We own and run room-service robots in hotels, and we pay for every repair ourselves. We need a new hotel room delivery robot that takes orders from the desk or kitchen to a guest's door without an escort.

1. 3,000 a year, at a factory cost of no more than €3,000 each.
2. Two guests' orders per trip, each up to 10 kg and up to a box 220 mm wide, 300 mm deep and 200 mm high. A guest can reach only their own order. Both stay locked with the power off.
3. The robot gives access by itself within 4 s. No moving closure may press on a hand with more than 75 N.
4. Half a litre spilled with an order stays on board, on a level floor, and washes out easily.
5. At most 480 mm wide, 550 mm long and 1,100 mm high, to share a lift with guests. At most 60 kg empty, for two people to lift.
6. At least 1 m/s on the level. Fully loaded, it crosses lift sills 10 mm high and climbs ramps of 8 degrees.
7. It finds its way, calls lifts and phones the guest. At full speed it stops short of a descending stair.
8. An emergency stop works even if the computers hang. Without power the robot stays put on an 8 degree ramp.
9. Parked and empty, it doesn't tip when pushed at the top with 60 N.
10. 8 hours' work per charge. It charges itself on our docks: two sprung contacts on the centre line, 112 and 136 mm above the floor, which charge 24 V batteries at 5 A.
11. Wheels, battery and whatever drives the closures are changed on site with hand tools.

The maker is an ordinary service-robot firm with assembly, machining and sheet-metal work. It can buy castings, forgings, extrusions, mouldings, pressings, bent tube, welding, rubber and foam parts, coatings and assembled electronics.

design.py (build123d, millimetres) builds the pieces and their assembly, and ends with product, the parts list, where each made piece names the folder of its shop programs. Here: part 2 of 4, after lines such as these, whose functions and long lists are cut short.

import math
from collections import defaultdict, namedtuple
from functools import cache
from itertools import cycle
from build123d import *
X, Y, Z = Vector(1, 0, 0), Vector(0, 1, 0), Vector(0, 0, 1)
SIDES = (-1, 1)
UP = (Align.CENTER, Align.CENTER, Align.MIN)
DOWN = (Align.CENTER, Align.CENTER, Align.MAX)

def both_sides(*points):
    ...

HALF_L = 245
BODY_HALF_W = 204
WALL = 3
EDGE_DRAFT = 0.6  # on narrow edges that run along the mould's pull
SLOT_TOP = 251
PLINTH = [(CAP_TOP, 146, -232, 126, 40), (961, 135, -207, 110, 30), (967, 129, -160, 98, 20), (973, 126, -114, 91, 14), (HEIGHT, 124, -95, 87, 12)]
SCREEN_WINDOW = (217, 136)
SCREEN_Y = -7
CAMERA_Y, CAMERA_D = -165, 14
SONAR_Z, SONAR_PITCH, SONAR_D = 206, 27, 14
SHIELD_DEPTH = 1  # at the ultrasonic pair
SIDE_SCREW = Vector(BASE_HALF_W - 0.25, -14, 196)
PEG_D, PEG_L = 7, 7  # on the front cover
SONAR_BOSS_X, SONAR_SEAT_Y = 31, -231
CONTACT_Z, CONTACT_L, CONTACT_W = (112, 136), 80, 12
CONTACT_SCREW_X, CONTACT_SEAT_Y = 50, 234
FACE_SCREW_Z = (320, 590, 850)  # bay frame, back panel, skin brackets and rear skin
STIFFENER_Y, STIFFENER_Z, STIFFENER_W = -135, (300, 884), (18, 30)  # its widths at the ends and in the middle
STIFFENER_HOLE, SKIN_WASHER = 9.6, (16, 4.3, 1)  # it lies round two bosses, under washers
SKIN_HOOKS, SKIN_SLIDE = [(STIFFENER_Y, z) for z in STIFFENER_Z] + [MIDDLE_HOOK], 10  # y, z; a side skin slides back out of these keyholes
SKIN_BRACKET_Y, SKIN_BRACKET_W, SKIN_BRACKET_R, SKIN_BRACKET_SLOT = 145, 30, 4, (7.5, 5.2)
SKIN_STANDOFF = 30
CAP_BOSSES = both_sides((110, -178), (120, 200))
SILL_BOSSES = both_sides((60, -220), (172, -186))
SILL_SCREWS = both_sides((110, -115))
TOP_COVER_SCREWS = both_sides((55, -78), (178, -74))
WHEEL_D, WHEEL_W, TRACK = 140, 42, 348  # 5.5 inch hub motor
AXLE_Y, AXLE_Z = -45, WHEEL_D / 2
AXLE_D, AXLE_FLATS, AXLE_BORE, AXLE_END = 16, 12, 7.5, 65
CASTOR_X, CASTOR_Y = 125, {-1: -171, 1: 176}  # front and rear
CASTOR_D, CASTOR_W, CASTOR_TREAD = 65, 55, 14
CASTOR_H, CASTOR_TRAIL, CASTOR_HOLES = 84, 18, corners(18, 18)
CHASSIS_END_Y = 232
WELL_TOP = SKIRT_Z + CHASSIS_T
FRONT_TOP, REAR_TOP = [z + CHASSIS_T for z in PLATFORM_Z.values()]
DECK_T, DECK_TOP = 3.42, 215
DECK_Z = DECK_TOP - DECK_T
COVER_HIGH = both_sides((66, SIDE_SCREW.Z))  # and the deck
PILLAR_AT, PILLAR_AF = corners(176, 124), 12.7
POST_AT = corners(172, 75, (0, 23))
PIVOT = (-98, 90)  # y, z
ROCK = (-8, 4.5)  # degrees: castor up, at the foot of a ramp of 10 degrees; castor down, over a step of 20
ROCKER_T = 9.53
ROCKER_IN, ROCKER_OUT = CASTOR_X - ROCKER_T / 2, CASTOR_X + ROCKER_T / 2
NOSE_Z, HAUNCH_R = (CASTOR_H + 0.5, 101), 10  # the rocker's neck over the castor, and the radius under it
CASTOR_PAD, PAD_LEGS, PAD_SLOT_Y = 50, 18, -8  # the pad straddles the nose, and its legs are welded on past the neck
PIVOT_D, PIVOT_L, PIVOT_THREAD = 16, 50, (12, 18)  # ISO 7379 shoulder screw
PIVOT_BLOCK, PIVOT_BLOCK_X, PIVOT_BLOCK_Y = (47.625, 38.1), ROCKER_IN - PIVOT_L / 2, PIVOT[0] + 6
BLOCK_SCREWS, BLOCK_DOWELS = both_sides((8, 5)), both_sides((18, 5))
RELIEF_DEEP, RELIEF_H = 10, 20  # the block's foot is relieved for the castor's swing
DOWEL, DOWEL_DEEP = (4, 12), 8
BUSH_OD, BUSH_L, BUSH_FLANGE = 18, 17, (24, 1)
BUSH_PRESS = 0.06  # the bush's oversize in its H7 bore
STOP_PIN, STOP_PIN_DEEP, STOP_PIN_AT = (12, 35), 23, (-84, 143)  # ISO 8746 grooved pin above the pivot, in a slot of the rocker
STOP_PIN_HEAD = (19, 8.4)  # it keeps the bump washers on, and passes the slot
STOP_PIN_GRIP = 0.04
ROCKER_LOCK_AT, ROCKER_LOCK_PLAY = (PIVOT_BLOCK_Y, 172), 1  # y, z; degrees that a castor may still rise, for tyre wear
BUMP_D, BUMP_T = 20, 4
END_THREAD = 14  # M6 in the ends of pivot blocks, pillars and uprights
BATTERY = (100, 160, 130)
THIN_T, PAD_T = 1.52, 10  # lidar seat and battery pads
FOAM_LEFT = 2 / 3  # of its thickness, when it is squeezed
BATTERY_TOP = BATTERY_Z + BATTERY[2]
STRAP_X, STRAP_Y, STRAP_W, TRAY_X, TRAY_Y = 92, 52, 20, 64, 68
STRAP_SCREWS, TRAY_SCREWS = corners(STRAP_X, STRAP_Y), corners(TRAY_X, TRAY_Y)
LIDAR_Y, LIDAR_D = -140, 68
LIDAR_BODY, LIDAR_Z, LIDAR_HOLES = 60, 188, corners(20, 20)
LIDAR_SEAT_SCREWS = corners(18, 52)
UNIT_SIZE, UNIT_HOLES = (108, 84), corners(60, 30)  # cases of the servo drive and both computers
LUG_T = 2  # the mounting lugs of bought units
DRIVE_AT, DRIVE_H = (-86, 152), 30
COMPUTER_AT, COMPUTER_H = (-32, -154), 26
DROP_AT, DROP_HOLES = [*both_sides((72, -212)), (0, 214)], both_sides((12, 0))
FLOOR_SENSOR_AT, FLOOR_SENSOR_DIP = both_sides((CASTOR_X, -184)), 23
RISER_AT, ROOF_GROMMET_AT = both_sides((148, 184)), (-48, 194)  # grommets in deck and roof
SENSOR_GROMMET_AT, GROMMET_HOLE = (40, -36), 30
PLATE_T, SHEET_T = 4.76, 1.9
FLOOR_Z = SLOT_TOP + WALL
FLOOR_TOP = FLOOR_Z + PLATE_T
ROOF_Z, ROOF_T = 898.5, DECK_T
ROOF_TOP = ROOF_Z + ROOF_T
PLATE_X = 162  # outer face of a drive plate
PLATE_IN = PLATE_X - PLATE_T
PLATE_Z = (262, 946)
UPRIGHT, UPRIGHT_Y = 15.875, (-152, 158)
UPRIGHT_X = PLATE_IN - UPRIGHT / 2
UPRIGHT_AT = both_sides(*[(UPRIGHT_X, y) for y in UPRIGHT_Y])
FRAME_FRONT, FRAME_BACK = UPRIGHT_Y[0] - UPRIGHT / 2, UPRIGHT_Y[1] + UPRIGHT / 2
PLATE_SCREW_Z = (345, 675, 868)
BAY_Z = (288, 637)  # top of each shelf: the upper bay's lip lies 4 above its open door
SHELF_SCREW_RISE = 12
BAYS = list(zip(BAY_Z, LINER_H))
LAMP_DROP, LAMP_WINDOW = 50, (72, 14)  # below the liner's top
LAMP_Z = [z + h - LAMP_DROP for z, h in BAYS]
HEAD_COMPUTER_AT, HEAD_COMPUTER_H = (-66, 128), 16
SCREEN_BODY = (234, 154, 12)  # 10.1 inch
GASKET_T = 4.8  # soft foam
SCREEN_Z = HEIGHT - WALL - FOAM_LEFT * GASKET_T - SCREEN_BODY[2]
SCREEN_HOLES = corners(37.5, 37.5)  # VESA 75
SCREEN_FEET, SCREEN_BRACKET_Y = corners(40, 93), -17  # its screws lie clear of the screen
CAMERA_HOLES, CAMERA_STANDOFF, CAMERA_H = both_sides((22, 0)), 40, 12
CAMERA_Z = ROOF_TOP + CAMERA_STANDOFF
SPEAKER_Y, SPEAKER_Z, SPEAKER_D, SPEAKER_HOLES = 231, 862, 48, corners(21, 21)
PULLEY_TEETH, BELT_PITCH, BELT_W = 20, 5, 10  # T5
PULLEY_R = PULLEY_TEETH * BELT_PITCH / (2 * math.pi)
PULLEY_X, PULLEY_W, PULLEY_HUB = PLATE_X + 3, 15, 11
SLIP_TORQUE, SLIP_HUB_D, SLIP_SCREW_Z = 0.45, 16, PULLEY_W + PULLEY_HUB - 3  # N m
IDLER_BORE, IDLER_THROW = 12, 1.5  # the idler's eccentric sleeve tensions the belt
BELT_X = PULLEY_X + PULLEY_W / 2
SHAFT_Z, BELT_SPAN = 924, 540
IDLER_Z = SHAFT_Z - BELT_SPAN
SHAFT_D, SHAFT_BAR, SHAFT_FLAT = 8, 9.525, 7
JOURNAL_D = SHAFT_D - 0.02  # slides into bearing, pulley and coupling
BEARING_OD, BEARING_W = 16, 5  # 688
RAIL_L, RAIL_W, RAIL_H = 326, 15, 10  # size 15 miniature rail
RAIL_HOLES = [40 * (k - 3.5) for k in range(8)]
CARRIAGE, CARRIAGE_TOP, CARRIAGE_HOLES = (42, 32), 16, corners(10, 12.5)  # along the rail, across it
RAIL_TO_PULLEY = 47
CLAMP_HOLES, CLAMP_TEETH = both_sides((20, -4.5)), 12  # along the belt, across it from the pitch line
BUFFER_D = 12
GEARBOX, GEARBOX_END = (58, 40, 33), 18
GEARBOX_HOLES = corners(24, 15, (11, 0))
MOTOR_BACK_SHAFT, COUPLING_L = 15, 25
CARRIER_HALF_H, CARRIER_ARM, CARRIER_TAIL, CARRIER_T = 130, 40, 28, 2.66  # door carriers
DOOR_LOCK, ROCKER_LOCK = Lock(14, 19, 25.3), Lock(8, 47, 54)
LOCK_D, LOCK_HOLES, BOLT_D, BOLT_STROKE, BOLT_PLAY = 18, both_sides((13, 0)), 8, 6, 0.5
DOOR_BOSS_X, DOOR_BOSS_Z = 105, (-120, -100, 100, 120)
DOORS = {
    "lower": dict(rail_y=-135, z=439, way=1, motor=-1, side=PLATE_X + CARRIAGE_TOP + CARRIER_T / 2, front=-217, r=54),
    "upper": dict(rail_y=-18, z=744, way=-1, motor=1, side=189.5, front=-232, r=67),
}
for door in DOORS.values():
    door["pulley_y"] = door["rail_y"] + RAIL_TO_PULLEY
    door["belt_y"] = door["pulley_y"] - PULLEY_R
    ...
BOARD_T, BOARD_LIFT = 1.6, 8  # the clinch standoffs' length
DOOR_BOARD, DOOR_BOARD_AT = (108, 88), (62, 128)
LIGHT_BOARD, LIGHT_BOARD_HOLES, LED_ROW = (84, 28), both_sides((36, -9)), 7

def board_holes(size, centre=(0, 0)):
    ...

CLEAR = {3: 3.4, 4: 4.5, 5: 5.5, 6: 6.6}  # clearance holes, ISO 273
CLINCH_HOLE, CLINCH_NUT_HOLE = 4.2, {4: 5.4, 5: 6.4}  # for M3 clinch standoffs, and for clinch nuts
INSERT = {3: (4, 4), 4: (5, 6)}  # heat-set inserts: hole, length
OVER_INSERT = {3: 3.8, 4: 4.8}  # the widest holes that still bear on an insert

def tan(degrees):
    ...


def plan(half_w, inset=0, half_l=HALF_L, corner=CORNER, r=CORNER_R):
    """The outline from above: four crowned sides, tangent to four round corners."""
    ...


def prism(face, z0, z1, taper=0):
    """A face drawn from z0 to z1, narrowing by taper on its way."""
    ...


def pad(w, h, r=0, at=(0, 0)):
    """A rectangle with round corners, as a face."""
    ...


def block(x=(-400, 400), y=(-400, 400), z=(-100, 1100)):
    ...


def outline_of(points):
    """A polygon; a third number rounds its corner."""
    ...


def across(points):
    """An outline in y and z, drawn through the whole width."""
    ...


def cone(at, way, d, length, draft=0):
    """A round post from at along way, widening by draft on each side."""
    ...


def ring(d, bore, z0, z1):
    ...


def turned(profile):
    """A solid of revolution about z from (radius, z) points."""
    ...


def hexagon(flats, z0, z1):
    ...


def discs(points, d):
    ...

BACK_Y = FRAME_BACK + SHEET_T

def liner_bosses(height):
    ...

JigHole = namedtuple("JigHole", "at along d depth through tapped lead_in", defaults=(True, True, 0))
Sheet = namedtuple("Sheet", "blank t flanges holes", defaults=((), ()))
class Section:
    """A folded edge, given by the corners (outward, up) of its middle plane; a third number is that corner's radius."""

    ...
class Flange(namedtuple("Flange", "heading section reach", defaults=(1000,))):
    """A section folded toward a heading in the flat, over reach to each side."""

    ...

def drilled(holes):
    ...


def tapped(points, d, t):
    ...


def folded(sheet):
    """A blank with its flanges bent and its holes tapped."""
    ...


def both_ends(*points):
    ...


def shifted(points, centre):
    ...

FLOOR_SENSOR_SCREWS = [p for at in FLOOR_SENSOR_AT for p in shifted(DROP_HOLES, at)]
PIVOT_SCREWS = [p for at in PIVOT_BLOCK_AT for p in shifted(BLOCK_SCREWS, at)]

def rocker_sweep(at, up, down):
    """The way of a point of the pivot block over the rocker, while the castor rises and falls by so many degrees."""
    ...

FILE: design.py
def rocker_sheet():
    """Drawn in y and z: the castor under the nose, the wheel's axle behind the pivot, the slots of stop pin and lock above it."""
    cy, seat, (low, high) = CASTOR_Y[-1], CASTOR_H + PLATE_T, NOSE_Z
    heel, front, top = cy + CASTOR_PAD / 2 + 4, PIVOT[0] - 10, ROCKER_LOCK_AT[1] + 12
    nose = [(cy + 22, high, 30), (cy - 16, seat + 6, 3), (cy - 16, seat), (cy + PAD_SLOT_Y, seat), (cy + PAD_SLOT_Y, low), (heel, low, HAUNCH_R), (heel + 14, low - 14, 20)]
    body = [(AXLE_Y - 20, AXLE_Z - 20, 20), (AXLE_Y + 20, AXLE_Z - 20, 14), (AXLE_Y + 20, AXLE_Z + 14, 20), (front + 36, top, 10), (front, top, 10), (front, high, 6)]
    with BuildSketch() as blank:
        add(outline_of(nose + body))
        SlotArc(rocker_sweep(STOP_PIN_AT, -ROCK[0], ROCK[1]), BUMP_D + 0.3, mode=Mode.SUBTRACT)
        SlotArc(rocker_sweep(ROCKER_LOCK_AT, ROCKER_LOCK_PLAY, ROCK[1]), BOLT_D + 0.8, mode=Mode.SUBTRACT)
        add(discs([(AXLE_Y, AXLE_Z)], AXLE_D + 0.3)[0] & pad(AXLE_FLATS + 0.25, 2 * AXLE_D, 0, (AXLE_Y, AXLE_Z)), mode=Mode.SUBTRACT)
    return Sheet(blank.face(), ROCKER_T, holes=tapped([PIVOT], PIVOT_THREAD[0], ROCKER_T))


def make_rocker():
    return folded(rocker_sheet())


def castor_pad_sheet():
    with BuildSketch() as blank:
        add(pad(CASTOR_PAD, CASTOR_PAD + PAD_LEGS, 5, (0, PAD_LEGS / 2)))
        add(pad(ROCKER_T + 0.3, 2 * CASTOR_PAD + 0.3, 0, (0, PAD_SLOT_Y + CASTOR_PAD)), mode=Mode.SUBTRACT)
    return Sheet(blank.face(), PLATE_T, holes=tapped(CASTOR_HOLES, 5, PLATE_T))


def make_castor_pad():
    return folded(castor_pad_sheet())


DECK_TAB_X = SIDE_SCREW.X - WALL - 0.2
LIDAR_SEAT_AT = shifted(LIDAR_SEAT_SCREWS, (0, LIDAR_Y))
DECK_GROMMETS = [*RISER_AT, SENSOR_GROMMET_AT]


def deck_sheet():
    """Six tabs, bent down, carry the base covers."""
    side, end = [Section(DECK_T, 4.5, (out - DECK_T / 2, 0), (out - DECK_T / 2, -27)) for out in (DECK_TAB_X, CHASSIS_END_Y)]
    drop = DECK_Z + DECK_T / 2 - SIDE_SCREW.Z
    with BuildSketch() as blank:
        add(plan(BODY_HALF_W, 10) & pad(500, 2 * (CHASSIS_END_Y - 11)))
        add([pad(2 * side.end, 20, 3, (0, SIDE_SCREW.Y))] + [pad(22, 2 * end.end, 3, (x, 0)) for x, _ in COVER_HIGH])
        add(pad(84, 60, 6, (0, 8 - HALF_L)), mode=Mode.SUBTRACT)  # room for the ultrasonic module
        add(discs(PIVOT_SCREWS + PILLAR_AT + POST_AT, 7), mode=Mode.SUBTRACT)
        add(pad(LIDAR_D + 4, LIDAR_D + 4, 14, (0, LIDAR_Y)), mode=Mode.SUBTRACT)
        add(discs(DECK_GROMMETS, GROMMET_HOLE), mode=Mode.SUBTRACT)
        nuts = both_sides((side.flat(1, drop), SIDE_SCREW.Y)) + [(x, end.flat(1, drop)) for x, _ in COVER_HIGH]
        add(discs(TOP_COVER_SCREWS + LIDAR_SEAT_AT + nuts, CLINCH_NUT_HOLE[4]), mode=Mode.SUBTRACT)
        with Locations([(x, -end.flat(1, drop)) for x, _ in COVER_HIGH]):
            SlotOverall(PEG_D + 2, PEG_D + 0.4, mode=Mode.SUBTRACT)
    return Sheet(blank.face(), DECK_T, [Flange(0, side), Flange(180, side), Flange(90, end), Flange(270, end)])


def make_deck():
    return folded(deck_sheet())


def battery_tray_sheet():
    side, end = [Section(SHEET_T, 2, (size / 2 + 2, 0), (size / 2 + 2, 20)) for size in BATTERY[:2]]
    with BuildSketch() as blank:
        Rectangle(BATTERY[0] - 4, BATTERY[1] - 4)
        RectangleRounded(2 * side.end, 96, 3)
        RectangleRounded(70, 2 * end.end, 3)
        with Locations(both_ends((0, TRAY_Y))):
            RectangleRounded(2 * TRAY_X + 18, STRAP_W, 3)
        add(discs(TRAY_SCREWS, CLEAR[4]), mode=Mode.SUBTRACT)
    return Sheet(blank.face(), SHEET_T, [Flange(0, side, 52), Flange(180, side, 52), Flange(90, end), Flange(270, end)])


def make_battery_tray():
    return folded(battery_tray_sheet())


def hat(t, width, half_span, depth, half_length, crown_holes=(), foot_holes=(), crown_d=0, foot_d=0, radius=None, splay=0):
    """A top-hat bracket lying on its crown, bent along x; holes are given as they stand when it is bent."""
    section = Section(t, radius or t, (half_span, 0), (half_span + splay, depth), (half_length, depth))
    with BuildSketch() as blank:
        RectangleRounded(width, 2 * section.end, min(4, width / 6))
        if crown_holes:
            add(discs(crown_holes, crown_d), mode=Mode.SUBTRACT)
        if foot_holes:
            add(discs([(x, math.copysign(section.flat(2, abs(y) - half_span - splay), y)) for x, y in foot_holes], foot_d), mode=Mode.SUBTRACT)
    return Sheet(blank.face(), t, [Flange(90, section), Flange(270, section)])


STRAP_TOP = BATTERY_TOP + FOAM_LEFT * PAD_T + SHEET_T


def battery_strap_sheet():
    return hat(SHEET_T, STRAP_W, BATTERY[0] / 2 + 3, STRAP_TOP - WELL_TOP - SHEET_T, STRAP_X + 8, foot_holes=both_ends((0, STRAP_X)), foot_d=5.2, splay=28)


def make_battery_strap():
    return folded(battery_strap_sheet())


def lidar_seat_sheet():
    return hat(THIN_T, LIDAR_BODY - 4, LIDAR_BODY / 2 + 8, DECK_Z - LIDAR_Z, LIDAR_SEAT_SCREWS[-1][1] + 8, LIDAR_HOLES, LIDAR_SEAT_SCREWS, CLEAR[3], 5.2)


def make_lidar_seat():
    return folded(lidar_seat_sheet())


def screen_bracket_sheet():
    depth, foot = SCREEN_Z - ROOF_TOP - SHEET_T, SCREEN_FEET[-1][1]
    return hat(SHEET_T, 100, foot - 12, depth, foot + 7, shifted(SCREEN_HOLES, (0, SCREEN_BRACKET_Y - SCREEN_Y)), SCREEN_FEET, CLEAR[4], 5.2)


def make_screen_bracket():
    return folded(screen_bracket_sheet())


CONTACT_T, CONTACT_Y = 1.9, HALF_L + 2


def charging_contact_sheet():
    depth = CONTACT_Y - CONTACT_SEAT_Y
    return hat(CONTACT_T, CONTACT_W, (CONTACT_L - CONTACT_T) / 2, depth, CONTACT_SCREW_X + 7, foot_holes=both_ends((0, CONTACT_SCREW_X)), foot_d=OVER_INSERT[4], radius=2)


def make_charging_contact():
    return folded(charging_contact_sheet())


UPRIGHT_HOLE = 7.4  # the shelves set the uprights apart; floor plate and roof take them as they stand


def floor_plate_sheet():
    with BuildSketch() as blank:
        add(plan(BODY_HALF_W, 9))
        add(pad(500, 200, 0, (0, FRAME_BACK + 104)), mode=Mode.SUBTRACT)
        add([pad(250, 220, 25, (0, 25)), pad(170, 80, 20, (0, -160))], mode=Mode.SUBTRACT)
        add([pad(14, 50, 3, (x, y - 38)) for x, y in FLOOR_SENSOR_AT], mode=Mode.SUBTRACT)  # for the range finders' beams
        add(discs(POST_AT, CLEAR[6]) + discs(UPRIGHT_AT, UPRIGHT_HOLE), mode=Mode.SUBTRACT)
        add(discs(SILL_BOSSES, 5), mode=Mode.SUBTRACT)
    return Sheet(blank.face(), PLATE_T, holes=tapped(SILL_SCREWS, 4, PLATE_T) + tapped(FLOOR_SENSOR_SCREWS, 3, PLATE_T))


def make_floor_plate():
    return folded(floor_plate_sheet())


SHELF_X = PLATE_IN - UPRIGHT


def shelf_sheet():
    middle = SHELF_X - SHEET_T / 2
    side = Section(SHEET_T, 2, (middle, 0), (middle, 22))
    front, back = [Section(SHEET_T, 2, (y - 1, 0), (y - 1, -18)) for y in (-FRAME_FRONT, FRAME_BACK - 1)]
    with BuildSketch() as blank:
        add(pad(2 * side.end, FRAME_BACK - FRAME_FRONT - 1, 3, (0, (FRAME_BACK + FRAME_FRONT) / 2)))
        with Locations(both_sides((121.5, FRAME_FRONT), (121.5, FRAME_BACK))):  # bend reliefs
            SlotOverall(16, 3, rotation=90, mode=Mode.SUBTRACT)
        add(pad(240, front.end + back.end, 3, (0, (back.end - front.end) / 2)))
        add(discs(both_sides(*[(side.flat(1, SHELF_SCREW_RISE + SHEET_T / 2), y) for y in UPRIGHT_Y]), 5), mode=Mode.SUBTRACT)
    return Sheet(blank.face(), SHEET_T, [Flange(90, back, 121.5), Flange(270, front, 121.5), Flange(0, side), Flange(180, side)])


def make_shelf():
    return folded(shelf_sheet())


HEAD_SCREWS = shifted(UNIT_HOLES, HEAD_COMPUTER_AT)
SCREEN_SCREWS, CAMERA_SCREWS = shifted(SCREEN_FEET, (0, SCREEN_BRACKET_Y)), shifted(CAMERA_HOLES, (0, CAMERA_Y))
ROOF_STANDOFFS = board_holes(DOOR_BOARD, DOOR_BOARD_AT)


def roof_sheet():
    """Narrower than the frame, so that cables pass beside it."""
    with BuildSketch() as blank:
        add(pad(274, 410, 20, (0, 15)))
        with Locations([(0, y) for y in UPRIGHT_Y]):
            RectangleRounded(2 * PLATE_IN - 1, 36, 3)
        add(discs(UPRIGHT_AT, UPRIGHT_HOLE), mode=Mode.SUBTRACT)
        add(discs(CAP_BOSSES, 5.2), mode=Mode.SUBTRACT)
        add(discs(CAMERA_SCREWS, CLEAR[3]), mode=Mode.SUBTRACT)
        add(discs(HEAD_SCREWS + SCREEN_SCREWS, CLINCH_NUT_HOLE[4]), mode=Mode.SUBTRACT)
        add(discs(ROOF_STANDOFFS, CLINCH_HOLE), mode=Mode.SUBTRACT)
        add(discs([ROOF_GROMMET_AT], GROMMET_HOLE), mode=Mode.SUBTRACT)
    return Sheet(blank.face(), ROOF_T)


def make_roof():
    return folded(roof_sheet())


LAMP_STANDOFFS = [p for z in LAMP_Z for p in shifted(LIGHT_BOARD_HOLES, (0, z - LED_ROW))]
LINER_SCREWS = [p for z, height in BAYS for p in shifted(liner_bosses(height), (0, z))]
FACE_SCREWS = both_sides(*[(UPRIGHT_X, z) for z in FACE_SCREW_Z])


def back_panel_sheet():
    z0, z1 = PLATE_Z[0], ROOF_Z - 4
    with BuildSketch() as blank:
        add(pad(2 * PLATE_IN, z1 - z0, 5, (0, (z0 + z1) / 2)))
        add(discs(FACE_SCREWS, CLEAR[4]), mode=Mode.SUBTRACT)
        add(discs(LINER_SCREWS, OVER_INSERT[4]), mode=Mode.SUBTRACT)
        add(discs([(0, z + height / 2) for z, height in BAYS], 6.5), mode=Mode.SUBTRACT)  # the liners' pins
        add(discs(LAMP_STANDOFFS, CLINCH_HOLE), mode=Mode.SUBTRACT)
        with Locations([(0, z) for z in LAMP_Z]):
            SlotOverall(*LAMP_WINDOW, mode=Mode.SUBTRACT)
    return Sheet(blank.face(), SHEET_T)


def make_back_panel():
    return folded(back_panel_sheet())


def skin_bracket_sheet():
    """An angle from an upright's back to a side skin; the origin is its slot, which sets the skin flush."""
    corner, reach = PLATE_X + SKIN_STANDOFF - SHEET_T / 2 - UPRIGHT_X, BACK_Y + SHEET_T / 2 - SKIN_BRACKET_Y
    section, tail = Section(SHEET_T, 2, (corner, 0), (corner, reach + 8)), 10
    with BuildSketch() as blank:
        add(pad(section.end + tail, SKIN_BRACKET_W, SKIN_BRACKET_R, ((section.end - tail) / 2, 0)))
        SlotOverall(*SKIN_BRACKET_SLOT, mode=Mode.SUBTRACT)
        add(discs([(section.flat(1, reach), 0)], OVER_INSERT[4]), mode=Mode.SUBTRACT)
    return Sheet(blank.face(), SHEET_T, [Flange(0, section)])


def make_skin_bracket():
    return folded(skin_bracket_sheet())


def skin_stiffener_sheet():
    """Drawn in y and z. Its lower eye is a slot, as the skin grows more than the steel."""
    (low, high), (end, middle) = STIFFENER_Z, STIFFENER_W
    half = [(end / 2, low - 12, 6), (middle / 2, (low + high) / 2 - 50), (middle / 2, (low + high) / 2 + 50), (end / 2, high + 12, 6)]
    with BuildSketch() as blank:
        add(outline_of(half + [(-y, *rest) for y, *rest in reversed(half)]))
        add(discs([(0, high)], STIFFENER_HOLE), mode=Mode.SUBTRACT)
        with Locations((0, low)):
            SlotOverall(STIFFENER_HOLE + 4, STIFFENER_HOLE, rotation=90, mode=Mode.SUBTRACT)
    return Sheet(blank.face(), PLATE_T)


def make_skin_stiffener():
    return folded(skin_stiffener_sheet())


def drive_plate_sheet():
    """Drawn in y and z. It is the same on both sides: each shaft's bore takes a motor's bush or a bearing."""
    windows = [(-110, 104, 284, 352), (-114, -40, 500, 724), (-110, -40, 790, 886), (4, 104, 460, 584), (4, 104, 620, 684), (56, 136, 376, 404)]
    holes = []
    with BuildSketch() as blank:
        add(pad(FRAME_BACK - FRAME_FRONT - 1, PLATE_Z[1] - PLATE_Z[0], 5, ((FRAME_BACK + FRAME_FRONT) / 2, sum(PLATE_Z) / 2)))
        add([pad(y1 - y0, z1 - z0, 10, ((y0 + y1) / 2, (z0 + z1) / 2)) for y0, y1, z0, z1 in windows], mode=Mode.SUBTRACT)
        add(discs([(y, z) for y in UPRIGHT_Y for z in PLATE_SCREW_Z], 5.8), mode=Mode.SUBTRACT)
        with Locations(shifted(SKIN_HOOKS, (SKIN_SLIDE / 2 - 1, 0))):  # keyholes
            SlotCenterToCenter(SKIN_SLIDE, 6.2, mode=Mode.SUBTRACT)
        add(discs(shifted(SKIN_HOOKS, (SKIN_SLIDE, 0)), 11), mode=Mode.SUBTRACT)
        for door in DOORS.values():
            y = door["pulley_y"]
            add(discs(shifted(GEARBOX_HOLES, (y, SHAFT_Z)), 4.8), mode=Mode.SUBTRACT)
            add(discs([(y, z) for z in door["switch_z"]], 8.4), mode=Mode.SUBTRACT)
            add(discs([(y + IDLER_THROW, IDLER_Z)], CLINCH_NUT_HOLE[5]), mode=Mode.SUBTRACT)
            holes += tapped([(door["rail_y"], z) for z in [door["rail_z"] + h for h in RAIL_HOLES] + door["buffer_z"]], 3, PLATE_T)
            add(discs([(y, door["lock_z"])], LOCK_D + 0.2), mode=Mode.SUBTRACT)
            holes += tapped([(y, door["lock_z"] + z) for z, _ in LOCK_HOLES], 3, PLATE_T)
            holes.append(JigHole((y, SHAFT_Z, PLATE_T), -Z, BEARING_OD - 0.01, PLATE_T, tapped=False))  # M7
    return Sheet(blank.face(), PLATE_T, holes=holes)


def make_drive_plate():
    return folded(drive_plate_sheet())


CARRIER_SCREWS = [(u, v) for v, u in CARRIAGE_HOLES]
CLAMP_SCREWS = [(PULLEY_R - RAIL_TO_PULLEY - u, v) for v, u in CLAMP_HOLES]


def door_carrier_sheet(which):
    """A tail on the carriage, with two arms that follow the door's corner; x runs forward from the rail."""
    door, tail = DOORS[which], CARRIER_TAIL
    out, front = door["side"] - DOORS["lower"]["side"], door["rail_y"] - door["front"]
    joggle = [(26, 0), (26 + out, out)] if out else []  # steps over the lower door's belt
    section = Section(CARRIER_T, 3, *joggle, (front, out, door["r"]), (front, out - door["side"] + DOOR_BOSS_X - 9))
    roll, rear = section.bends[-1].start, -RAIL_TO_PULLEY - 8
    neck, shoulder, fork = (48, roll - 8, roll - 50) if out else (-30, 10, roll - 3)
    inner = CARRIER_HALF_H - CARRIER_ARM
    half = [(rear, tail, 4), (neck, tail, 6), (shoulder, CARRIER_HALF_H, 6), (section.end, CARRIER_HALF_H, 4), (section.end, inner, 4), (roll - 8, inner, 4), (fork, tail, 20)]
    with BuildSketch() as blank:
        add(outline_of(half + [(u, -v, r) for u, v, r in reversed(half)]))
        add(discs(CARRIER_SCREWS + CLAMP_SCREWS, CLEAR[3]), mode=Mode.SUBTRACT)
        add(discs([(section.flat(-1, door["side"] - DOOR_BOSS_X), v) for v in DOOR_BOSS_Z], OVER_INSERT[3]), mode=Mode.SUBTRACT)
    return Sheet(blank.face(), CARRIER_T, [Flange(0, section)])


def make_upper_door_carrier():
    return folded(door_carrier_sheet("upper"))


def make_lower_door_carrier():
    return folded(door_carrier_sheet("lower"))


# ================================================================ die-cut pieces
BUMP_BORE = STOP_PIN[0] - 0.2  # stretched onto the stop pin
BATTERY_PAD = (STRAP_W - 2, BATTERY[0] - 14, 2)
GASKET = (SCREEN_BODY[0], SCREEN_BODY[1], 4)
GASKET_WINDOW = (SCREEN_WINDOW[0] + 3, SCREEN_WINDOW[1] + 3, 3)
CAMERA_GASKET_D = 24
LAMP_LENS, LENS_T = (LAMP_WINDOW[1] + 12, LAMP_WINDOW[0] + 12, 4), 1


def make_bump_washer():
    return ring(BUMP_D, BUMP_BORE, 0, BUMP_T)


def make_battery_pad():
    return prism(pad(*BATTERY_PAD), 0, PAD_T)


def make_screen_gasket():
    with BuildPart() as gasket:
        with BuildSketch():
            RectangleRounded(*GASKET)
            RectangleRounded(*GASKET_WINDOW, mode=Mode.SUBTRACT)
        extrude(amount=GASKET_T)
    return gasket.part


def make_camera_gasket():
    return ring(CAMERA_GASKET_D, CAMERA_D, 0, GASKET_T)


def make_lamp_lens():
    return prism(pad(*LAMP_LENS), 0, LENS_T)


# ================================================================ pieces from bar
UPRIGHT_L = ROOF_Z - FLOOR_TOP
PILLAR_L, FRONT_PILLAR_L = DECK_Z - REAR_TOP, DECK_Z - FRONT_TOP
POST_L = FLOOR_Z - DECK_TOP
PIVOT_BLOCK_L = DECK_Z - WELL_TOP
LEAD_IN = 0.5


def end_holes(length):
    return [JigHole((0, 0, 0), Z, 6, END_THREAD, False), JigHole((0, 0, length), -Z, 6, END_THREAD, False)]


def upright_holes():
    def cross(way, d, heights):
        return [JigHole(Z * (z - FLOOR_TOP) - way * UPRIGHT / 2, way, d, UPRIGHT) for z in heights]

    return end_holes(UPRIGHT_L) + cross(X, 5, PLATE_SCREW_Z) + cross(X, 4, [z + SHELF_SCREW_RISE for z in BAY_Z]) + cross(Y, 4, FACE_SCREW_Z)


def make_upright():
    with BuildPart() as upright:
        Box(UPRIGHT, UPRIGHT, UPRIGHT_L, align=UP)
        add(drilled(upright_holes()), mode=Mode.SUBTRACT)
    return upright.part


def hexagon_spacer(length):
    with BuildPart() as spacer:
        add(hexagon(PILLAR_AF, 0, length))
        add(drilled(end_holes(length)), mode=Mode.SUBTRACT)
    return spacer.part


def make_pillar():
    return hexagon_spacer(PILLAR_L)


def make_front_pillar():
    return hexagon_spacer(FRONT_PILLAR_L)


def make_post():
    return hexagon_spacer(POST_L)

def pivot_block_holes():
    """Both faces have the same holes: it fits left and right."""
    def from_face(s, at, beside=0):
        return (s * PIVOT_BLOCK[0] / 2, at[0] - PIVOT_BLOCK_Y + beside, at[1] - WELL_TOP), -s * X

    bores = (PIVOT, BUSH_OD), (ROCKER_LOCK_AT, LOCK_D), (STOP_PIN_AT, STOP_PIN[0])
    return ([hole._replace(at=(x, y, hole.at[2]), depth=END_THREAD + 2) for x, y in BLOCK_SCREWS for hole in end_holes(PIVOT_BLOCK_L)]
            + [JigHole((x, y, 0), Z, DOWEL[0] - 0.02, DOWEL_DEEP + 2, False, False, 0.3) for x, y in BLOCK_DOWELS]
            + [JigHole(*from_face(s, at), d, PIVOT_BLOCK[0] if s > 0 else BUSH_L, s > 0, False, LEAD_IN) for at, d in bores for s in (1, -1)]
            + [JigHole(*from_face(s, ROCKER_LOCK_AT, y), 3, 9, False) for s in SIDES for y, _ in LOCK_HOLES])


def make_pivot_block():  # stands between chassis and deck, and carries a rocker
    with BuildPart() as pivot_block:
        Box(*PIVOT_BLOCK, PIVOT_BLOCK_L, align=UP)
        with Locations((0, -PIVOT_BLOCK[1] / 2)):
            Box(PIVOT_BLOCK[0], 2 * RELIEF_DEEP, RELIEF_H, align=UP, mode=Mode.SUBTRACT)
        add(drilled(pivot_block_holes()), mode=Mode.SUBTRACT)
    return pivot_block.part


SHAFT_END_X = PULLEY_X + PULLEY_W + PULLEY_HUB + 0.5
COUPLING_X = PLATE_IN - GEARBOX[2] - MOTOR_BACK_SHAFT - 0.5
SHAFT_L = SHAFT_END_X + COUPLING_X - 0.5
JOURNALS = (SHAFT_END_X - PLATE_X + BEARING_W, 14)  # at the pulley, at the coupling
FLAT_L = 10


def make_cross_shaft():
    r, bar = JOURNAL_D / 2, SHAFT_BAR / 2
    with BuildPart() as shaft:
        add(turned([(0, 0), (r - LEAD_IN, 0), (r, LEAD_IN), (r, JOURNALS[0]), (bar, JOURNALS[0]), (bar, SHAFT_L - JOURNALS[1]),
                    (r, SHAFT_L - JOURNALS[1]), (r, SHAFT_L - LEAD_IN), (r - LEAD_IN, SHAFT_L), (0, SHAFT_L)]))
        add([block(x=(SHAFT_FLAT - SHAFT_D / 2, 10), z=z) for z in ((0, FLAT_L), (SHAFT_L - FLAT_L, SHAFT_L))], mode=Mode.SUBTRACT)
    return shaft.part


# ================================================================ standard parts
BUTTON_HEAD = {3: (5.7, 1.65, 2), 4: (7.6, 2.2, 2.5), 5: (9.5, 2.75, 3), 6: (10.5, 3.3, 4)}  # ISO 7380: across, high, key
CAP_HEAD = {3: (5.5, 3, 2.5), 4: (7, 4, 3), 5: (8.5, 5, 4)}  # ISO 4762
PAN_HEAD = {2.9: (5.5, 2.4), 3.9: (7.4, 3.2)}


def shank(d, length):
    return [(0, -length), (0.38 * d, -length), (d / 2, 0.12 * d - length), (d / 2, 0)]


def make_button_screw(d, length):
    head, high, key = BUTTON_HEAD[d]
    with BuildPart() as screw:
        add(turned([*shank(d, length), (head / 2, 0), (head / 2, 0.15 * high), (0.42 * head, 0.55 * high), (0.24 * head, high), (0, high)]))
        add(hexagon(key, 0.35 * high, high), mode=Mode.SUBTRACT)
    return screw.part


def make_cap_screw(d, length):
    head, high, key = CAP_HEAD[d]
    with BuildPart() as screw:
        add(turned([*shank(d, length), (head / 2, 0), (head / 2, high), (0, high)]))
        add(hexagon(key, 0.45 * high, high), mode=Mode.SUBTRACT)
    return screw.part


def make_tapping_screw(d, length):
    head, high = PAN_HEAD[d]
    with BuildPart() as screw:
        add(turned([(0, -length), (0.1 * d, -length), (d / 2, 0.8 * d - length), (d / 2, 0), (head / 2, 0), (head / 2, 0.58 * high), (0.33 * head, high), (0, high)]))
        with Locations((0, 0, high)), PolarLocations(0, 2, angular_range=180):
            Box(0.5 * head, 0.14 * head, high, mode=Mode.SUBTRACT)
    return screw.part


def make_set_screw(d, length):
    with BuildPart() as screw:
        add(turned([*shank(d, length), (0, 0)]))
        add(hexagon(d / 2, -2, 0), mode=Mode.SUBTRACT)
    return screw.part


def make_nut(d, flats, high):
    with BuildPart() as part:
        add(hexagon(flats, 0, high))
        Hole(d / 2)
    return part.part


def make_washer(outside, inside, t):
    return ring(outside, inside, 0, t)


def make_clinch_nut(d, body):
    neck, high = CLINCH_NUT_HOLE[d], 2
    return turned([(d / 2, -0.9), (neck / 2, -0.9), (neck / 2, 0), (body / 2, 0), (body / 2, high), (d / 2, high)])


def make_insert(d):
    return ring(INSERT[d][0], d, -INSERT[d][1], 0)


STANDOFF_THREAD = 9


def make_standoff(length, stud):
    """Male-female, M4."""
    with BuildPart() as part:
        add(hexagon(7, 0, length))
        add(turned([*shank(4, stud), (0, 0)]))
        add(ring(4, 0, length - STANDOFF_THREAD, length), mode=Mode.SUBTRACT)
    return part.part


HOOK_NECK, HOOK_THREAD = 5, 8


def make_skin_hook():
    """A shoulder screw, standing on its shoulder."""
    top = HOOK_NECK + 4
    with BuildPart() as screw:
        add(turned([*shank(4, HOOK_THREAD), (2.5, 0), (2.5, HOOK_NECK), (4.5, HOOK_NECK), (4.5, top), (0, top)]))
        add(hexagon(2.5, top - 2.5, top), mode=Mode.SUBTRACT)
    return screw.part


def make_clinch_standoff():
    return ring(CLINCH_HOLE, 3, 0, BOARD_LIFT)


def make_pivot_screw():
    """ISO 7379, standing on its shoulder."""
    r, top = PIVOT_D / 2 - 0.02, PIVOT_L + 11
    with BuildPart() as screw:
        add(turned([*shank(*PIVOT_THREAD), (r - LEAD_IN, 0), (r, LEAD_IN), (r, PIVOT_L), (12, PIVOT_L), (12, top), (0, top)]))
        add(hexagon(8, top - 6, top), mode=Mode.SUBTRACT)
    return screw.part


def make_dowel(d, length):
    with BuildPart() as pin:
        Cylinder(d / 2, length, align=UP)
        chamfer(pin.edges().filter_by(GeomType.CIRCLE), 0.05 * d)
    return pin.part


def make_stop_pin():
    """ISO 8746, standing on its point."""
    r, length, (head, high) = (STOP_PIN[0] + STOP_PIN_GRIP) / 2, STOP_PIN[1], STOP_PIN_HEAD
    top = length + high
    return turned([(0, 0), (r - LEAD_IN, 0), (r, 4 * LEAD_IN), (r, length), (head / 2, length), (head / 2, top, 8), (0, top)])


Bearing = namedtuple("Bearing", "bore land outside width")
HUB_BEARING, SHAFT_BEARING = Bearing(17, 22.8, 35, 10), Bearing(SHAFT_D, 10.6, BEARING_OD, BEARING_W)  # 6003, 688


def make_inner_ring(bearing):
    return ring(bearing.land, bearing.bore, 0, bearing.width)


def make_outer_ring(bearing):
    return ring(bearing.outside, bearing.land + 0.1, 0, bearing.width)


def make_pivot_bush():
    bore, r, (d, t) = PIVOT_D / 2 + 0.05, (BUSH_OD + BUSH_PRESS) / 2, BUSH_FLANGE
    return turned([(bore, t), (d / 2, t), (d / 2, 0), (r, 0), (r, t - BUSH_L + 0.8), (r - 0.4, t - BUSH_L), (bore, t - BUSH_L)])


def make_grommet(t):
    r = GROMMET_HOLE / 2
    return turned([(r - 3, 2.2, 1), (r + 3.5, 2.2, 1), (r + 3.5, 0), (r, 0), (r, -t), (r + 1, -t), (r - 1, -t - 3), (r - 3, -t - 3, 1)])


TIE_MOUNT_H = 4.5


def make_tie_mount():
    """Self-adhesive; the cable lies along x, on the bridge."""
    with BuildPart() as mount:
        Box(13, 13, 1.5, align=UP)
        Box(9, 4, TIE_MOUNT_H, align=UP)
        with Locations((0, 0, 1.5)):
            Box(5, 4, 1.8, align=UP, mode=Mode.SUBTRACT)
    return mount.part


# ================================================================ hub motor, z outward from the tyre's middle
HUB_SHOULDER = ROCKER_OUT - TRACK / 2
HUB_BEARING_Z = (-21, 9)  # two 6003, 17 x 35 x 10
STACK, AIR_GAP_R, RIM_R = 22, 50, 58


def make_hub_axle():
    with BuildPart() as axle:
        add(turned([(0, -AXLE_END), (AXLE_D / 2, -AXLE_END), (AXLE_D / 2, HUB_SHOULDER), (12, HUB_SHOULDER), (12, -24), (8.5, -24), (8.5, -11), (10.5, -11), (10.5, 9), (8.5, 9), (8.5, 19), (0, 19)]))
        add([block(x=(s * AXLE_FLATS / 2, s * 20), z=(-AXLE_END, HUB_SHOULDER)) for s in SIDES], mode=Mode.SUBTRACT)
        add([cone((0, 0, -AXLE_END), Z, AXLE_BORE, AXLE_END - 3), cone((0, 0, -7), Y, 6, 12)], mode=Mode.SUBTRACT)  # the leads' way
    return axle.part


def make_hub_stator():
    with BuildPart() as stator:
        with BuildSketch(Plane.XY.offset(-STACK / 2)):
            Circle(AIR_GAP_R)
            Circle(AIR_GAP_R - 2, mode=Mode.SUBTRACT)
            with PolarLocations(AIR_GAP_R - 1, 27, 180 / 27):
                Rectangle(4, 2, mode=Mode.SUBTRACT)
            with PolarLocations(41, 27):
                Rectangle(16, 4)
            Circle(34)
            Circle(29, mode=Mode.SUBTRACT)
        extrude(amount=STACK)
        add(ring(60, 21, -2, 2))
    return stator.part


def make_hub_windings():
    with BuildPart() as windings:
        add(ring(94, 71, -15, 15))
        with BuildSketch(Plane.XY.offset(-STACK / 2)), PolarLocations(41, 27):
            Rectangle(16, 4)
        extrude(amount=STACK, mode=Mode.SUBTRACT)
    return windings.part


def make_hub_encoder():
    with BuildPart() as encoder:
        add(ring(54, 40, -3.6, -2))
        with Locations((23.5, 0, -3.6)):
            Box(5, 8, 5, align=DOWN)
    return encoder.part


def make_hub_rotor():
    """The rim with its outer wall and bearing seat."""
    return turned([(0, 23), (24, 23), (30, 21), (RIM_R, 21), (RIM_R, -18), (54, -18), (54, 17), (21, 17), (21, 9), (17.5, 9), (17.5, 19), (15, 19), (15, 20), (0, 20)])


def make_hub_magnets():
    with BuildPart() as magnets:
        add(ring(108, 2 * AIR_GAP_R + 1, -STACK / 2, STACK / 2))
        with PolarLocations(AIR_GAP_R + 1, 30):
            Box(4, 1, STACK, mode=Mode.SUBTRACT)
    return magnets.part


def make_hub_cover():
    """The inner wall, with the encoder's magnetic track round its bearing seat."""
    return turned([(15, -23), (24, -23), (30, -21), (RIM_R, -21), (RIM_R, -18), (26, -18), (26, -10), (17.5, -10), (17.5, -21), (15, -21)])


def make_hub_brake():
    """Magnet body with coil, springs and armature, fast on the axle. Without current the springs clamp the disc."""
    return turned([(12, -42.5), (42, -42.5, 1), (42, -24), (28, -24), (28, -25.9), (37, -25.9), (37, -29.1), (12, -29.1)])


def make_hub_brake_disc():
    """The lined disc, on its splined ring at the hub's cover."""
    return turned([(16, -29), (36, -29), (36, -26), (23, -26), (23, -23), (16, -23)])


def make_tyre():
    r, w = WHEEL_D / 2, WHEEL_W / 2
    grooves = [p for z in (-7, 7) for p in ((r, z - 1.2), (r - 2, z - 0.8), (r - 2, z + 0.8), (r, z + 1.2))]
    return turned([(RIM_R, -w), (r, -w, 7), *grooves, (r, w, 7), (RIM_R, w)])


# ================================================================ castor, hanging from z = 0 and trailing toward +y
CASTOR_AXLE = Vector(0, CASTOR_TRAIL, CASTOR_D / 2 - CASTOR_H)
CASTOR_PLATE_T = 2.5


def make_castor_mount():
    with BuildPart() as mount:
        add(prism(pad(48, 48, 5), -CASTOR_PLATE_T, 0))
        add([cone((*p, 0), -Z, 5.8, CASTOR_PLATE_T) for p in CASTOR_HOLES], mode=Mode.SUBTRACT)
        Cylinder(17, 11, align=DOWN)  # ball race
        Cylinder(5, 36, align=DOWN)
    return mount.part


def make_castor_fork():
    half = CASTOR_W / 2 - CASTOR_TREAD - 0.2
    with BuildPart() as fork:
        add(turned([(0, -11.1), (17, -11.1), (17, -15), (half - 1, -18), (half - 1, -42, 4), (0, -42)]))
        add(across([(0, -17), (16, -17), (CASTOR_TRAIL + 14, CASTOR_AXLE.Z + 6), (CASTOR_TRAIL - 8, CASTOR_AXLE.Z - 12), (0, -40)]) & block(x=(-10, 10)))
        add(cone(CASTOR_AXLE - X * half, X, 34, 2 * half))
        add(cone(CASTOR_AXLE - X * half, X, 8.1, 2 * half), mode=Mode.SUBTRACT)
        Cylinder(5.05, 36.1, align=DOWN, mode=Mode.SUBTRACT)
    return fork.part


def make_castor_wheel():
    """Both wheels, on their axle."""
    r, outer = CASTOR_D / 2, CASTOR_W / 2
    inner = outer - CASTOR_TREAD
    half = [(4, inner), (r, inner, 3), (r, outer, 3), (r - 8, outer), (r - 10, outer - 2), (9, outer - 2), (8, outer), (0, outer)]
    return turned(half + [(p[0], -p[1], *p[2:]) for p in reversed(half)])


# ================================================================ door drive units
def rail_bar(length, play=0):
    w, waist, h = RAIL_W / 2 + play, RAIL_W / 2 - 1.2 + play, RAIL_H
    half = [(w, -play), (w, 0.45 * h), (waist, 0.58 * h), (waist, 0.68 * h), (w, 0.8 * h), (w, h + play)]
    return across(half + [(-y, z) for y, z in reversed(half)]) & block(x=(-length / 2, length / 2))


RAIL_SINK, CARRIAGE_THREAD = 4.5, 4


def make_door_rail():
    with BuildPart() as rail:
        add(rail_bar(RAIL_L))
        with Locations([(x, 0, RAIL_H) for x in RAIL_HOLES]):
            CounterBoreHole(1.75, 3, RAIL_SINK)
    return rail.part


def make_door_carriage():
    with BuildPart() as carriage:
        with Locations((0, 0, 4)):
            Box(26.7, CARRIAGE[1], CARRIAGE_TOP - 4, align=UP)
            Box(CARRIAGE[0], CARRIAGE[1] - 1, CARRIAGE_TOP - 4.6, align=UP)  # end caps
        add(rail_bar(CARRIAGE[0], 0.08), mode=Mode.SUBTRACT)
        add([cone((*p, CARRIAGE_TOP), -Z, 3, CARRIAGE_THREAD) for p in CARRIAGE_HOLES], mode=Mode.SUBTRACT)
    return carriage.part


BUFFER_SEAT = 4


def make_door_buffer():
    return turned([(1.6, 0), (BUFFER_D / 2, 0), (BUFFER_D / 2, 13, 1.5), (3.2, 13), (3.2, BUFFER_SEAT), (1.6, BUFFER_SEAT)])


BELT_TOOTH = [(-1.3, -0.5), (-0.85, -1.7), (0.85, -1.7), (1.3, -0.5)]  # T5: along the belt, outward from the pitch line


def belt_point(s, out):
    """The point s along the loop; the drive pulley is at the origin and the idler on +x."""
    turns, s = divmod(s, BELT_SPAN + math.pi * PULLEY_R)
    angle = max(s - BELT_SPAN, 0) / PULLEY_R
    x, y = min(s, BELT_SPAN) + (PULLEY_R + out) * math.sin(angle), (PULLEY_R + out) * math.cos(angle)
    return (BELT_SPAN - x, -y) if turns else (x, y)


BELT_TEETH = 2 * BELT_SPAN // BELT_PITCH + PULLEY_TEETH


def make_door_belt():
    teeth = Wire.make_polygon([belt_point((k + 0.5) * BELT_PITCH + s, out) for k in range(BELT_TEETH) for s, out in BELT_TOOTH])
    with BuildSketch() as back, Locations((BELT_SPAN / 2, 0)):
        SlotCenterToCenter(BELT_SPAN, 2 * PULLEY_R + 1)
    return prism(Face(back.wire(), [teeth]), -BELT_W / 2, BELT_W / 2)


CLAMP_TOP = PLATE_X + CARRIAGE_TOP - BELT_X
CLAMP_WALL = 2.4
CLAMP_FOOT = -BELT_W / 2 - CLAMP_WALL
CLAMP_L = CLAMP_TEETH * BELT_PITCH


def clamp_hollows():
    half = CLAMP_L / 2
    teeth = [((k + 0.5) * BELT_PITCH - half + s, -out) for k in range(CLAMP_TEETH) for s, out in BELT_TOOTH]
    groove = outline_of([(half + 1, 0.5), (half + 1, -0.5), (-half - 1, -0.5), (-half - 1, 0.5), *teeth])
    return [prism(groove, -BELT_W / 2, CLAMP_TOP, -EDGE_DRAFT)] + [cone((*p, CLAMP_TOP), -Z, 2.55, 9, -0.5) for p in CLAMP_HOLES]


@cache
def make_belt_clamp():
    """Both ends of the belt, which runs along x, are pressed edgewise into its toothed groove, six teeth each; the door's carrier closes it."""
    with BuildPart() as clamp:
        add(prism(pad(CLAMP_L, 2 * CLAMP_WALL + 2.4, 1, (0, 0.5)), CLAMP_TOP, CLAMP_FOOT, EDGE_DRAFT))
        add([cone((*p, CLAMP_TOP), -Z, 6.4, CLAMP_TOP - CLAMP_FOOT, -EDGE_DRAFT) for p in CLAMP_HOLES])
        add(clamp_hollows(), mode=Mode.SUBTRACT)
    return clamp.part


def toothed_wheel(bore):
    r = PULLEY_R - 0.5
    with BuildPart() as wheel:
        with BuildSketch():
            Circle(r)
            with PolarLocations(r, PULLEY_TEETH, 180 / PULLEY_TEETH):
                Polygon((0.3, 1.7), (-1.95, 0.9), (-1.95, -0.9), (0.3, -1.7), align=None, mode=Mode.SUBTRACT)
        extrude(amount=PULLEY_W)
        add([ring(36, 0, z, z + 1.5) for z in (0, PULLEY_W - 1.5)])
        Hole(bore / 2)
    return wheel.part


def make_drive_pulley():
    return toothed_wheel(SLIP_HUB_D + 0.1)


def make_slip_hub():
    """Flange, two friction linings, disc springs and adjusting nut. Its nose holds the bearing's inner ring against the shaft's shoulder."""
    r, foot, top = SLIP_HUB_D / 2, PLATE_X - PULLEY_X, PULLEY_W + PULLEY_HUB
    with BuildPart() as hub:
        add(turned([(0, foot), (5, foot), (5, foot + 0.8), (14, foot + 0.8), (14, 0), (r, 0), (r, PULLEY_W), (14, PULLEY_W), (14, PULLEY_W + 1.8), (r, PULLEY_W + 3), (r, top), (0, top)]))
        add(hexagon(19, PULLEY_W + 2.5, PULLEY_W + 5.5))
        Hole(SHAFT_D / 2)
        add(cone((0, 0, SLIP_SCREW_Z), X, 4, 12), mode=Mode.SUBTRACT)
    return hub.part


def make_idler_pulley():
    return toothed_wheel(IDLER_BORE + 0.1)


IDLER_TOP = PULLEY_W + 3.2


def make_idler_sleeve():
    """The inner rings of the idler's two ball bearings, on an eccentric that a spanner turns."""
    foot, r = PLATE_X - PULLEY_X, IDLER_BORE / 2
    with BuildPart() as sleeve:
        add(turned([(0, foot), (8.5, foot), (8.5, -0.2), (r, -0.2), (r, IDLER_TOP), (0, IDLER_TOP)]))
        add(hexagon(14, PULLEY_W + 0.2, IDLER_TOP))
        with Locations((IDLER_THROW, 0)):
            Hole(2.6)
    return sleeve.part


MOTOR_END, ENCODER_D, GEARBOX_THREAD = GEARBOX[0] - GEARBOX_END + 64, 28, 6.5


def make_door_motor():
    """Worm gearbox, motor and Hall encoder; the mounting face is z = 0."""
    length, width, height = GEARBOX
    with BuildPart() as motor:
        add(prism(pad(length, width, 3, (length / 2 - GEARBOX_END, 0)), -height, 0))
        add(cone((length - GEARBOX_END, 0, -height / 2), X, 31.5, 52))
        add(cone((MOTOR_END, 0, -height / 2), -X, ENCODER_D, 13))
        Cylinder(6.5, 1, align=UP)
        Hole(SHAFT_D / 2 + 0.04)
        add([cone((*p, 0), -Z, 4, GEARBOX_THREAD) for p in GEARBOX_HOLES], mode=Mode.SUBTRACT)
    return motor.part


def make_door_motor_shaft():
    z0, z1 = -GEARBOX[2] - MOTOR_BACK_SHAFT, SHAFT_END_X - PLATE_IN
    with BuildPart() as shaft:
        add(ring(SHAFT_D, 0, z0, z1))
        chamfer(shaft.edges().filter_by(GeomType.CIRCLE), LEAD_IN)
        add([block(x=(SHAFT_FLAT - SHAFT_D / 2, 10), z=z) for z in ((z0, z0 + FLAT_L), (z1 - FLAT_L, z1))], mode=Mode.SUBTRACT)
    return shaft.part


def make_shaft_coupling():
    with BuildPart() as coupling:
        add(ring(18, SHAFT_D, -COUPLING_L / 2, COUPLING_L / 2))
        add([cone((0, 0, s * COUPLING_L / 4), X, 4, 10) for s in SIDES], mode=Mode.SUBTRACT)
    return coupling.part


SWITCH_HEAD = (16, 14, 7)
SWITCH_L = PLATE_T + CARRIAGE_TOP - 1.5  # senses the aluminium carrier across 1.5, without touching it


def make_end_switch():
    with BuildPart() as switch:
        Box(*SWITCH_HEAD, align=DOWN)
        Cylinder(4, SWITCH_L, align=UP)
    return switch.part


BOLT_GUIDED = 12


def door_bolt_section(play=0):
    return pad(BOLT_D + play, BOLT_D + play, 1)


def rocker_bolt_section(play=0):
    return discs([(0, 0)], BOLT_D + play)[0]


def lock_body(lock, section):
    """A tubular solenoid on a flange, whose seat is z = 0; a spring inside throws the bolt."""
    r = LOCK_D / 2 - 0.03
    with BuildPart() as body:
        add(turned([(0, -lock.tail), (r, -lock.tail, 1), (r, lock.nose - LEAD_IN), (r - LEAD_IN, lock.nose), (0, lock.nose)]))
        add(prism(pad(34, 20, 6), -LUG_T, 0))
        add([cone((*p, 0), -Z, CLEAR[3], LUG_T) for p in LOCK_HOLES], mode=Mode.SUBTRACT)
        add(prism(section(0.1), lock.nose, lock.nose - BOLT_GUIDED - BOLT_STROKE), mode=Mode.SUBTRACT)
    return body.part


def make_door_lock():
    return lock_body(DOOR_LOCK, door_bolt_section)


def make_door_lock_bolt():
    """Bevelled toward +x, so that a door that is pushed shut by hand locks too."""
    half, tip = BOLT_D / 2, DOOR_LOCK.tip
    with BuildPart() as bolt:
        add(prism(door_bolt_section(), DOOR_LOCK.nose - BOLT_GUIDED, tip))
        with BuildSketch(Plane.XZ):
            Polygon((1 - half, tip), (half, tip - BOLT_STROKE), (half, tip), align=None)
        extrude(amount=half, both=True, mode=Mode.SUBTRACT)
    return bolt.part


def make_rocker_lock():
    return lock_body(ROCKER_LOCK, rocker_bolt_section)


def make_rocker_lock_bolt():
    with BuildPart() as bolt:
        add(prism(rocker_bolt_section(), ROCKER_LOCK.nose - BOLT_GUIDED, ROCKER_LOCK.tip))
        chamfer(bolt.edges().sort_by(Axis.Z)[-1], LEAD_IN)
    return bolt.part


# ================================================================ electrical units
SOCKET_H = 6
# Sockets on top of each case: plug, x, y, width, depth.
DRIVE_SOCKETS = {
    "supply": ("XT90", 39, 4, 21.4, 10.6), "bus": ("JST XH 3", 40, 28, 10.2, 6),  # the battery's XT60 doesn't fit here
    "left phases": ("MR30", -42, -30, 12.2, 6), "left encoder": ("JST XH 6", -18, -30, 17.8, 6),
    "right encoder": ("JST XH 6", 16, -30, 17.8, 6), "right phases": ("MR30", 40, -30, 12.2, 6),
}
COMPUTER_SOCKETS = {"supply": ("JST XH 4", 42, 28, 12.8, 6), "lidar": ("JST PH 5", -40, -20, 12.2, 5), "network": ("RJ45", -40, 14, 14, 13.5)}
HEAD_SOCKETS = {"screen": ("DF13 2x10", -32, -26, 15, 6), "camera": ("JST PH 4", 0, -26, 10.2, 5), "supply": ("JST XH 2", 40, 0, 7.8, 6), "speaker": ("JST PH 2", 4, 30, 6.2, 5)}
SMA_D, SMA_PITCH = 6.35, 0.7
ANTENNA_AT = [(-44, 30), (-44, 2), (34, 32)]
HEAD_PORT = Vector(-26, UNIT_SIZE[1] / 2, 9)  # its RJ45 socket, in the rear wall


def cased_unit(height, sockets, screw=4):
    """A finned aluminium case on a flange, with its sockets on top."""
    with BuildPart() as case:
        add(prism(pad(UNIT_SIZE[0] + 24, UNIT_SIZE[1], 4), 0, LUG_T))
        add(prism(pad(*UNIT_SIZE, 3), 0, height))
        add([cone((*p, 0), Z, CLEAR[screw], LUG_T) for p in UNIT_HOLES], mode=Mode.SUBTRACT)
        with Locations((0, 2, height)), GridLocations(6, 0, 9, 1):
            Box(3, 36, 4, align=DOWN, mode=Mode.SUBTRACT)
        for _, x, y, w, d in sockets.values():
            with Locations((x, y, height)):
                Box(w + 2, d + 2, SOCKET_H, align=UP)
                Box(w, d, SOCKET_H, align=UP, mode=Mode.SUBTRACT)
                Box(w - 4, 0.6, SOCKET_H - 1, align=UP)  # the row of contacts
    return case.part


def make_servo_drive():
    return cased_unit(DRIVE_H, DRIVE_SOCKETS, 3)


def make_navigation_computer():
    return cased_unit(COMPUTER_H, COMPUTER_SOCKETS)


def make_head_computer():
    with BuildPart() as computer:
        add(cased_unit(HEAD_COMPUTER_H, HEAD_SOCKETS))
        with Locations(HEAD_PORT):
            Box(12, 26, 9, mode=Mode.SUBTRACT)
        with Locations(HEAD_PORT - Vector(0, 7, 3.5)):
            Box(8, 13, 2)  # its contacts
        add([cone((*p, HEAD_COMPUTER_H), Z, SMA_D, 5) for p in ANTENNA_AT])
    return computer.part


def make_antenna():
    return turned([(SMA_D / 2, 0), (4.8, 0), (4.8, 8), (3.8, 31, 3), (0, 31), (0, 6), (SMA_D / 2, 6)])


BATTERY_LEAD, BATTERY_BUS = Vector(30, 24, BATTERY[2]), Vector(-6, 72, BATTERY[2])


def make_battery():
    with BuildPart() as battery:
        Box(*BATTERY, align=UP)
        fillet(battery.edges(), 4)
    return battery.part


LIDAR_THREAD, LIDAR_PORT = 6, Vector(-LIDAR_BODY / 2, -12, 8)


def make_lidar():
    top = SLOT_TOP - 3 - LIDAR_Z
    with BuildPart() as lidar:
        add(prism(pad(LIDAR_BODY, LIDAR_BODY, 6), 0, 21))
        add(turned([(0, 21), (LIDAR_D / 2, 21), (LIDAR_D / 2, top - 21), (LIDAR_D / 2 - 2, top - 20), (LIDAR_D / 2 - 4, top, 3), (0, top)]))
        add([cone((*p, 0), Z, 3, LIDAR_THREAD) for p in LIDAR_HOLES], mode=Mode.SUBTRACT)
        with Locations(LIDAR_PORT):
            Box(9, 12.2, 5, mode=Mode.SUBTRACT)
    return lidar.part


SONAR_BACK = 9


def make_ultrasonic_sensor():
    """Sender and receiver on one housing; z points forward from the face that seats."""
    with BuildPart() as sensor:
        add(prism(pad(2 * SONAR_BOSS_X + 9, 16, 3), -LUG_T, 0))
        add(prism(pad(46, 16, 2), -SONAR_BACK, 0))
        reach, r = HALF_L + SONAR_SEAT_Y - SHIELD_DEPTH, SONAR_D / 2
        head = turned([(0, 0), (r, 0), (r, reach, 0.8), (r - 2, reach), (r - 2.5, reach - 1.5), (0, reach - 1.5)])
        add([Pos(s * SONAR_PITCH / 2, 0) * head for s in SIDES])
        add([cone((s * SONAR_BOSS_X, 0, 0), -Z, 3.6, LUG_T) for s in SIDES], mode=Mode.SUBTRACT)
    return sensor.part


DROP_H = 14


def make_drop_sensor():  # looks down through the chassis
    with BuildPart() as sensor:
        add(prism(pad(31, 13, 3), 0, LUG_T))
        add(prism(pad(15, 13, 2), 0, DROP_H))
        Cylinder(4.5, 3, align=DOWN)
        add([cone((*p, 0), Z, CLEAR[3], LUG_T) for p in DROP_HOLES], mode=Mode.SUBTRACT)
    return sensor.part


FLOOR_LENS, FLOOR_SENSOR_PORT = Vector(0, -10, 7), Vector(0, 9, 6)


def make_floor_sensor():
    sight = Vector(0, -1, -tan(FLOOR_SENSOR_DIP)).normalized()
    with BuildPart() as sensor:
        add(prism(pad(31, 13, 3), 0, LUG_T))
        add(prism(pad(15, 16, 2, (0, 1)), 0, DROP_H))
        add(cone(FLOOR_LENS, -sight, 8, 6))
        add([cone((*p, 0), Z, CLEAR[3], LUG_T) for p in DROP_HOLES], mode=Mode.SUBTRACT)
    return sensor.part


CAMERA_PORT = Vector(0, 14, 5)


def make_top_camera():
    with BuildPart() as camera:
        add(prism(pad(54, 14, 4), 0, LUG_T))
        add(prism(pad(28, 28, 3), 0, CAMERA_H))
        top = PLINTH[2][0] - 1.5 - CAMERA_Z
        add(turned([(0, CAMERA_H), (CAMERA_D / 2, CAMERA_H), (CAMERA_D / 2, top), (5, top), (4, top - 1), (0, top - 0.4)]))
        add([cone((*p, 0), Z, CLEAR[3], LUG_T) for p in CAMERA_HOLES], mode=Mode.SUBTRACT)
    return camera.part


SCREEN_THREAD, SCREEN_PORT = 7.5, Vector(-98, 60, -5)


def make_touchscreen():
    with BuildPart() as screen:
        add(prism(pad(*SCREEN_BODY[:2], 4), 0, SCREEN_BODY[2]))
        add([cone((*p, 0), Z, 4, SCREEN_THREAD) for p in SCREEN_HOLES], mode=Mode.SUBTRACT)
        with Locations(SCREEN_PORT - Y * 10):
            Box(26, 20, 10)
        with Locations(SCREEN_PORT):
            Box(15, 8, 6, mode=Mode.SUBTRACT)
    return screen.part


def make_screen_glass():
    return prism(pad(SCREEN_WINDOW[0] - 2, SCREEN_WINDOW[1] - 2, 2), SCREEN_BODY[2], SCREEN_BODY[2] + 3.7)


SPEAKER_RIM, SPEAKER_TAGS = 1, Vector(0, -23, -19)


def make_speaker():
    r = SPEAKER_D / 2 - 0.6
    with BuildPart() as speaker:
        add(prism(pad(52, 52, 5), 0, SPEAKER_RIM))
        add(turned([(0, 0), (r, 0), (r - 2, -18), (20, -18), (20, -32), (0, -32)]))
        add(turned([(0, 1), (r - 3, 1), (8, -12), (0, -9)]), mode=Mode.SUBTRACT)  # the cone
        with Locations(SPEAKER_TAGS + Y * 2.5):
            Box(9, 5, 1)
        add([cone((*p, 0), Z, CLEAR[3], SPEAKER_RIM) for p in SPEAKER_HOLES], mode=Mode.SUBTRACT)
    return speaker.part


STOP_RISE, STOP_TRAVEL, STOP_DEEP = 23, 4, 40
STOP_HEAD, STOP_NECK = (30, 13), 13
STOP_SPIGOT = [(0, -18), (8.5, -18), (9.4, -16), (9, -16), (9, -STOP_NECK)]  # the contact block snaps over it


def make_stop_button_body():
    return turned([*STOP_SPIGOT, (11, -STOP_NECK), (11, 0), (14.7, 0), (14.7, 5, 1), (9.1, 5), (9.1, -2 - STOP_TRAVEL), (0, -2 - STOP_TRAVEL)])
